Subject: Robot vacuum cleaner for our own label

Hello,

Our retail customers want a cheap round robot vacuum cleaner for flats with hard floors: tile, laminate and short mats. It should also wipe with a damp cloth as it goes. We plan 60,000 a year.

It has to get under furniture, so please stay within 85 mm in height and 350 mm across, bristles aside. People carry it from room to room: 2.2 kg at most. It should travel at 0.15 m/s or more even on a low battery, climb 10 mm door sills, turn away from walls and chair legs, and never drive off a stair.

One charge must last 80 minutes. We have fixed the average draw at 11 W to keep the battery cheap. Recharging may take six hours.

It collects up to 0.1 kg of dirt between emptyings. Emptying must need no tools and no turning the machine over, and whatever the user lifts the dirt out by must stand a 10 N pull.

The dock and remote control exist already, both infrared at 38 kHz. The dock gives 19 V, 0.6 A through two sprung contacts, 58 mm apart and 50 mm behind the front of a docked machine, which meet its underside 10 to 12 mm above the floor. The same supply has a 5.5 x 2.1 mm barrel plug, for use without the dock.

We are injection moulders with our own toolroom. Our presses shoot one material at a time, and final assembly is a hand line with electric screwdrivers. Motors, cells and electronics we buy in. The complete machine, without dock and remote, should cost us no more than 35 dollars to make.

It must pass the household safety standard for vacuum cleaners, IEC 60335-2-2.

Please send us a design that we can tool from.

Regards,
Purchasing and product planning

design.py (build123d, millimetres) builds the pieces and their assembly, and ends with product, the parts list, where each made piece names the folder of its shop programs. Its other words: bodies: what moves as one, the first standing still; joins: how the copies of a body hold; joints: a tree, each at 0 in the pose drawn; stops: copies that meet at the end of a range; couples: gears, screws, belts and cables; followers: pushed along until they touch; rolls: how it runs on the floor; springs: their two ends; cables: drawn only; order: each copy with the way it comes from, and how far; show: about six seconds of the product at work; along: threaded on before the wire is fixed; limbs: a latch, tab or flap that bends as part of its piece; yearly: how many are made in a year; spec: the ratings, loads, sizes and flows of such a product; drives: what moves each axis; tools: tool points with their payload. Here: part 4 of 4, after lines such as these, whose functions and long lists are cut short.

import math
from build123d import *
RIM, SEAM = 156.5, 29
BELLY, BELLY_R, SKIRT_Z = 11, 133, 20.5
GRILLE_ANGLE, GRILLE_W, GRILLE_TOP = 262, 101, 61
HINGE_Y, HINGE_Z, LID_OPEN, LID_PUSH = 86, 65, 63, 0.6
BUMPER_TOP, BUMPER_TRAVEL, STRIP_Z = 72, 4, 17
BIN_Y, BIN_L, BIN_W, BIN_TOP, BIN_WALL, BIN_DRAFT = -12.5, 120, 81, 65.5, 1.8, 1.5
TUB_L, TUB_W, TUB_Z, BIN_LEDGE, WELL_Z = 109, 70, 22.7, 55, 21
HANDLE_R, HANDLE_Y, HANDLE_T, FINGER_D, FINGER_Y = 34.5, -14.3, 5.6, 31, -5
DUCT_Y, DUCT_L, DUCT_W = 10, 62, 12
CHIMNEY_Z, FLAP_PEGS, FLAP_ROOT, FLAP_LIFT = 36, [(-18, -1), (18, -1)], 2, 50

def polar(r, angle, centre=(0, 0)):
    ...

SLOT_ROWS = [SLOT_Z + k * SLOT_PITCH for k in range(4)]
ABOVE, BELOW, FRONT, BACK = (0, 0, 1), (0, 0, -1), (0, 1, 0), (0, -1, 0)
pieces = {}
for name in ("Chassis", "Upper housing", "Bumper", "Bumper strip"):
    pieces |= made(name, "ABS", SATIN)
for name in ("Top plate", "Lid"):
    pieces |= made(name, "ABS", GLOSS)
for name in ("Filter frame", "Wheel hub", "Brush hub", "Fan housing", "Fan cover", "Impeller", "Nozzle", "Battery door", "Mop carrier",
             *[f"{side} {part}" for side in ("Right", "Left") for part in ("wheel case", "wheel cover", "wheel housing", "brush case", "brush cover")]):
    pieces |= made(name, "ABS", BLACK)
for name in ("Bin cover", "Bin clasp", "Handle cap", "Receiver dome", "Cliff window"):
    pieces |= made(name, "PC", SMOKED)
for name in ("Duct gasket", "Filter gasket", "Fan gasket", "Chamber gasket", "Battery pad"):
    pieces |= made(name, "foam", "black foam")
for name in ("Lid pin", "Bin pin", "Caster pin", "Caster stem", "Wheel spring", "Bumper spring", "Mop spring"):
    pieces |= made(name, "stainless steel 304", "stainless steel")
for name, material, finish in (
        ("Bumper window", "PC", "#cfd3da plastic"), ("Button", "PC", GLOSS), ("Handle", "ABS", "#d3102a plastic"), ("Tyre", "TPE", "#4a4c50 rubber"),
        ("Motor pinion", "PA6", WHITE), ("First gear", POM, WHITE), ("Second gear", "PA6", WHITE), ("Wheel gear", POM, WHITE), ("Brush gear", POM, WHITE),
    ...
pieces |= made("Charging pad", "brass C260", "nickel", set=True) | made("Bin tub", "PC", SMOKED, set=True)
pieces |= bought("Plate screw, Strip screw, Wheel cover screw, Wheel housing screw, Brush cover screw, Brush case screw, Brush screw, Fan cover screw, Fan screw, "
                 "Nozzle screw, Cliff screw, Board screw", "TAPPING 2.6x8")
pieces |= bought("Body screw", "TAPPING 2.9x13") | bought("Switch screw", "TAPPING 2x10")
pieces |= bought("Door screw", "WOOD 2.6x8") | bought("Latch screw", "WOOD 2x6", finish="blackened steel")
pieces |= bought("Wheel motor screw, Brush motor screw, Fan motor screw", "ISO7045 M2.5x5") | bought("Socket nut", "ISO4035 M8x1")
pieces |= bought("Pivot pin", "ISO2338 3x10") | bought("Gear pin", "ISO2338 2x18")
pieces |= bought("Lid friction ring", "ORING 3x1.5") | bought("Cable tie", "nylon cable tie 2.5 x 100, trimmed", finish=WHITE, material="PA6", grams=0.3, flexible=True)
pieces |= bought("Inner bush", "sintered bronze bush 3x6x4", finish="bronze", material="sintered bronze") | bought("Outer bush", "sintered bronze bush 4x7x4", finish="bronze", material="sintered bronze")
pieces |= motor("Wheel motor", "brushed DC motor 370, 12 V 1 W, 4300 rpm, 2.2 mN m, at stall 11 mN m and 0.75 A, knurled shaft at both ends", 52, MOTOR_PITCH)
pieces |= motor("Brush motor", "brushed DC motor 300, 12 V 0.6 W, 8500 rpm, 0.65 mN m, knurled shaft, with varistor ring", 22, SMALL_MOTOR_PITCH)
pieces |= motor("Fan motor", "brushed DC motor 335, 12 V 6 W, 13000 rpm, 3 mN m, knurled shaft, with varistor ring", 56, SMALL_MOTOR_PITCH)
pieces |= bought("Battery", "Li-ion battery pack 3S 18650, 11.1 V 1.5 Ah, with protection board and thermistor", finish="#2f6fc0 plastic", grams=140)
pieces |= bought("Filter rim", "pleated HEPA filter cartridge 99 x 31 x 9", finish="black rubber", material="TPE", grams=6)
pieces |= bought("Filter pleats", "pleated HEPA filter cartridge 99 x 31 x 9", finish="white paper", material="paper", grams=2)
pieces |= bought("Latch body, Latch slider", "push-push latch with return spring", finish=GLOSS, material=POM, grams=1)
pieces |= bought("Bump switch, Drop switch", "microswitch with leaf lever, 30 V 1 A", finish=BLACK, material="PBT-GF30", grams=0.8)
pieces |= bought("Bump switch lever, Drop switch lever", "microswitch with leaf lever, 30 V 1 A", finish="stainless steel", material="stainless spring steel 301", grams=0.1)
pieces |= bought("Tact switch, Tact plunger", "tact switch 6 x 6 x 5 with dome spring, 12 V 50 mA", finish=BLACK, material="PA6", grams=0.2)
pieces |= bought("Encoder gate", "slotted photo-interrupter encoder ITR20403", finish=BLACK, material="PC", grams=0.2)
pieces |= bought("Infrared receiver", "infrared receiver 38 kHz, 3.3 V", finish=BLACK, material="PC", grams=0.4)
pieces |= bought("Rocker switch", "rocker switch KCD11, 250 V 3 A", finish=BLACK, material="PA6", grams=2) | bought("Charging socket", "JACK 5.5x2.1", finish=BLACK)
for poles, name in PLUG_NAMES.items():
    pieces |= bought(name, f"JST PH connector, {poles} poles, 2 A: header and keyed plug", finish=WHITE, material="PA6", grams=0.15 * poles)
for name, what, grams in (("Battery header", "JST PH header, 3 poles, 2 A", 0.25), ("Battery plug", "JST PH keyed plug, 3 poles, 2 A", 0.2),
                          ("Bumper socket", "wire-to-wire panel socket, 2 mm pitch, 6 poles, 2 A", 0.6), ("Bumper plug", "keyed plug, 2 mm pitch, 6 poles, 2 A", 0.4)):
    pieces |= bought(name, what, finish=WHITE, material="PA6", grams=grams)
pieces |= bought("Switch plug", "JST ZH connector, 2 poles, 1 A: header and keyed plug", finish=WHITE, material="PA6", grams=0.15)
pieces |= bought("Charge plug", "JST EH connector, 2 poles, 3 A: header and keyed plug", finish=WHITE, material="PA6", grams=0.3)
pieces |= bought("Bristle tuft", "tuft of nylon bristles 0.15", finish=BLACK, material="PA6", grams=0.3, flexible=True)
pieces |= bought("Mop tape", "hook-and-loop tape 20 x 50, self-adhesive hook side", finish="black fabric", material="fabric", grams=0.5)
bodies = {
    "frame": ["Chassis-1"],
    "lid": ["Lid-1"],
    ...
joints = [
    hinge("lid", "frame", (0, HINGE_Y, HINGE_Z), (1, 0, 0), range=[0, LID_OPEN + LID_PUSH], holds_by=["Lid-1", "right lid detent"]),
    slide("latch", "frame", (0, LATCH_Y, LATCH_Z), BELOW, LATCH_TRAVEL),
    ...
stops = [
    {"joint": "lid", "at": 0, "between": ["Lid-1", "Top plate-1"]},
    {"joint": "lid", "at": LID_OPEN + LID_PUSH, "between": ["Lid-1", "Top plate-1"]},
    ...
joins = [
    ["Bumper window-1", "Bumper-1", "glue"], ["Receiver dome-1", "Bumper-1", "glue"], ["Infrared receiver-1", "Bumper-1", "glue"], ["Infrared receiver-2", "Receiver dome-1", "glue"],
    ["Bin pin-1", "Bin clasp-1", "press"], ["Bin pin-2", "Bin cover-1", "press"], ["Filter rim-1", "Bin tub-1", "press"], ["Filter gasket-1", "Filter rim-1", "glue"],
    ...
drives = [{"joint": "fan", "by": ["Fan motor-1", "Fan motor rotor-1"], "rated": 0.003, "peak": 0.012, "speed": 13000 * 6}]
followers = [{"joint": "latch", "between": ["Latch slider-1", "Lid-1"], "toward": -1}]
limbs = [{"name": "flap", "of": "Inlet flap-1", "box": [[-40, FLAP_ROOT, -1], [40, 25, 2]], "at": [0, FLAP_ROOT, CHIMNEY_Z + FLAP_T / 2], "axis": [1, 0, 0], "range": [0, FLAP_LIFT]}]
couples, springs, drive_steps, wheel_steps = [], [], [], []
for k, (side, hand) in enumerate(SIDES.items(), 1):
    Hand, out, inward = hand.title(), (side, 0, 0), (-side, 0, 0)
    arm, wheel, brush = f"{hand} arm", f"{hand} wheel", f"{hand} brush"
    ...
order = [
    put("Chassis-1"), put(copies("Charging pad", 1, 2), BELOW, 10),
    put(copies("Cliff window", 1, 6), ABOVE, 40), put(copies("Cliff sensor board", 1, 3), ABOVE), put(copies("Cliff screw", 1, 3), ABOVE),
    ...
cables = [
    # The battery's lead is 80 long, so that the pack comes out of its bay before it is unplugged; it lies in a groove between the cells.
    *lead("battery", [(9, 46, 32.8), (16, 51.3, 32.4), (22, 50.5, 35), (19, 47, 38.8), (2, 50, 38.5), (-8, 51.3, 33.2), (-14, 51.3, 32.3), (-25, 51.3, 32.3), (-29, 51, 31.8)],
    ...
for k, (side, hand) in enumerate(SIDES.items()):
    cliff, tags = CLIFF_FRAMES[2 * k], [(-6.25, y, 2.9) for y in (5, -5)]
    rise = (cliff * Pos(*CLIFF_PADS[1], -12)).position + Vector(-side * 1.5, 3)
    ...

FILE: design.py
product = {
    "name": "Robot vacuum cleaner",
    "yearly": 60000,
    "pieces": pieces,
    "bodies": bodies,
    "joins": joins,
    "joints": joints,
    "limbs": limbs,
    "stops": stops,
    "couples": couples,
    "followers": followers,
    "springs": springs,
    "drives": drives,
    # The tub holds 0.19 litre, 0.13 of it under the sieve.
    "tools": [{"on": "Bin tub-1", "at": [0, BIN_Y, TUB_Z + BIN_WALL], "payload_kg": 0.1}],
    "rolls": {"along": [0, 1, 0], "wheels": [["right wheel", "Tyre-1"], ["left wheel", "Tyre-2"], ["caster roller", "Caster roller-1"]]},
    "cables": cables,
    "order": order,
    "show": [
        {"move": {"handle": 85}, "seconds": 0.5},
        {"move": {"bin": 45}, "seconds": 0.7},
        {"move": {"bin": 0}, "seconds": 0.6},
        {"move": {"handle": 0}, "seconds": 0.4},
        {"move": {"lid": LID_OPEN}, "seconds": 0.9},
        {"move": {"roll": 450, "right brush": 1620, "left brush": 1620, "fan": 7200}, "seconds": 1.7, "steady": True},
        {"move": {"bumper.slide": BUMPER_TRAVEL}, "seconds": 0.2},
        {"move": {"roll": 200, "bumper.slide": 0, "right brush": 2700, "left brush": 2700, "fan": 12000}, "seconds": 1.1, "steady": True},
    ],
    "spec": {
        "size": [2 * RIM, 2 * RIM, None], "grams": 1900, "volts": 11.1, "watts": 11, "run_hours": 1.33,
        "loads": [{"on": "Handle-1", "newtons": 10, "way": list(ABOVE), "at": [0, HANDLE_Y + HANDLE_R - 4, BIN_TOP]}],  # five times the full bin's weight
        "flows": [{"of": "air", "bar": 0.02, "in": [0, DUCT_Y, BELLY + 1], "out": [*polar(RIM - 5, GRILLE_ANGLE + 8), SLOT_ROWS[2]], "open": {"flap": FLAP_LIFT}, "bore": 3}],
    },
}
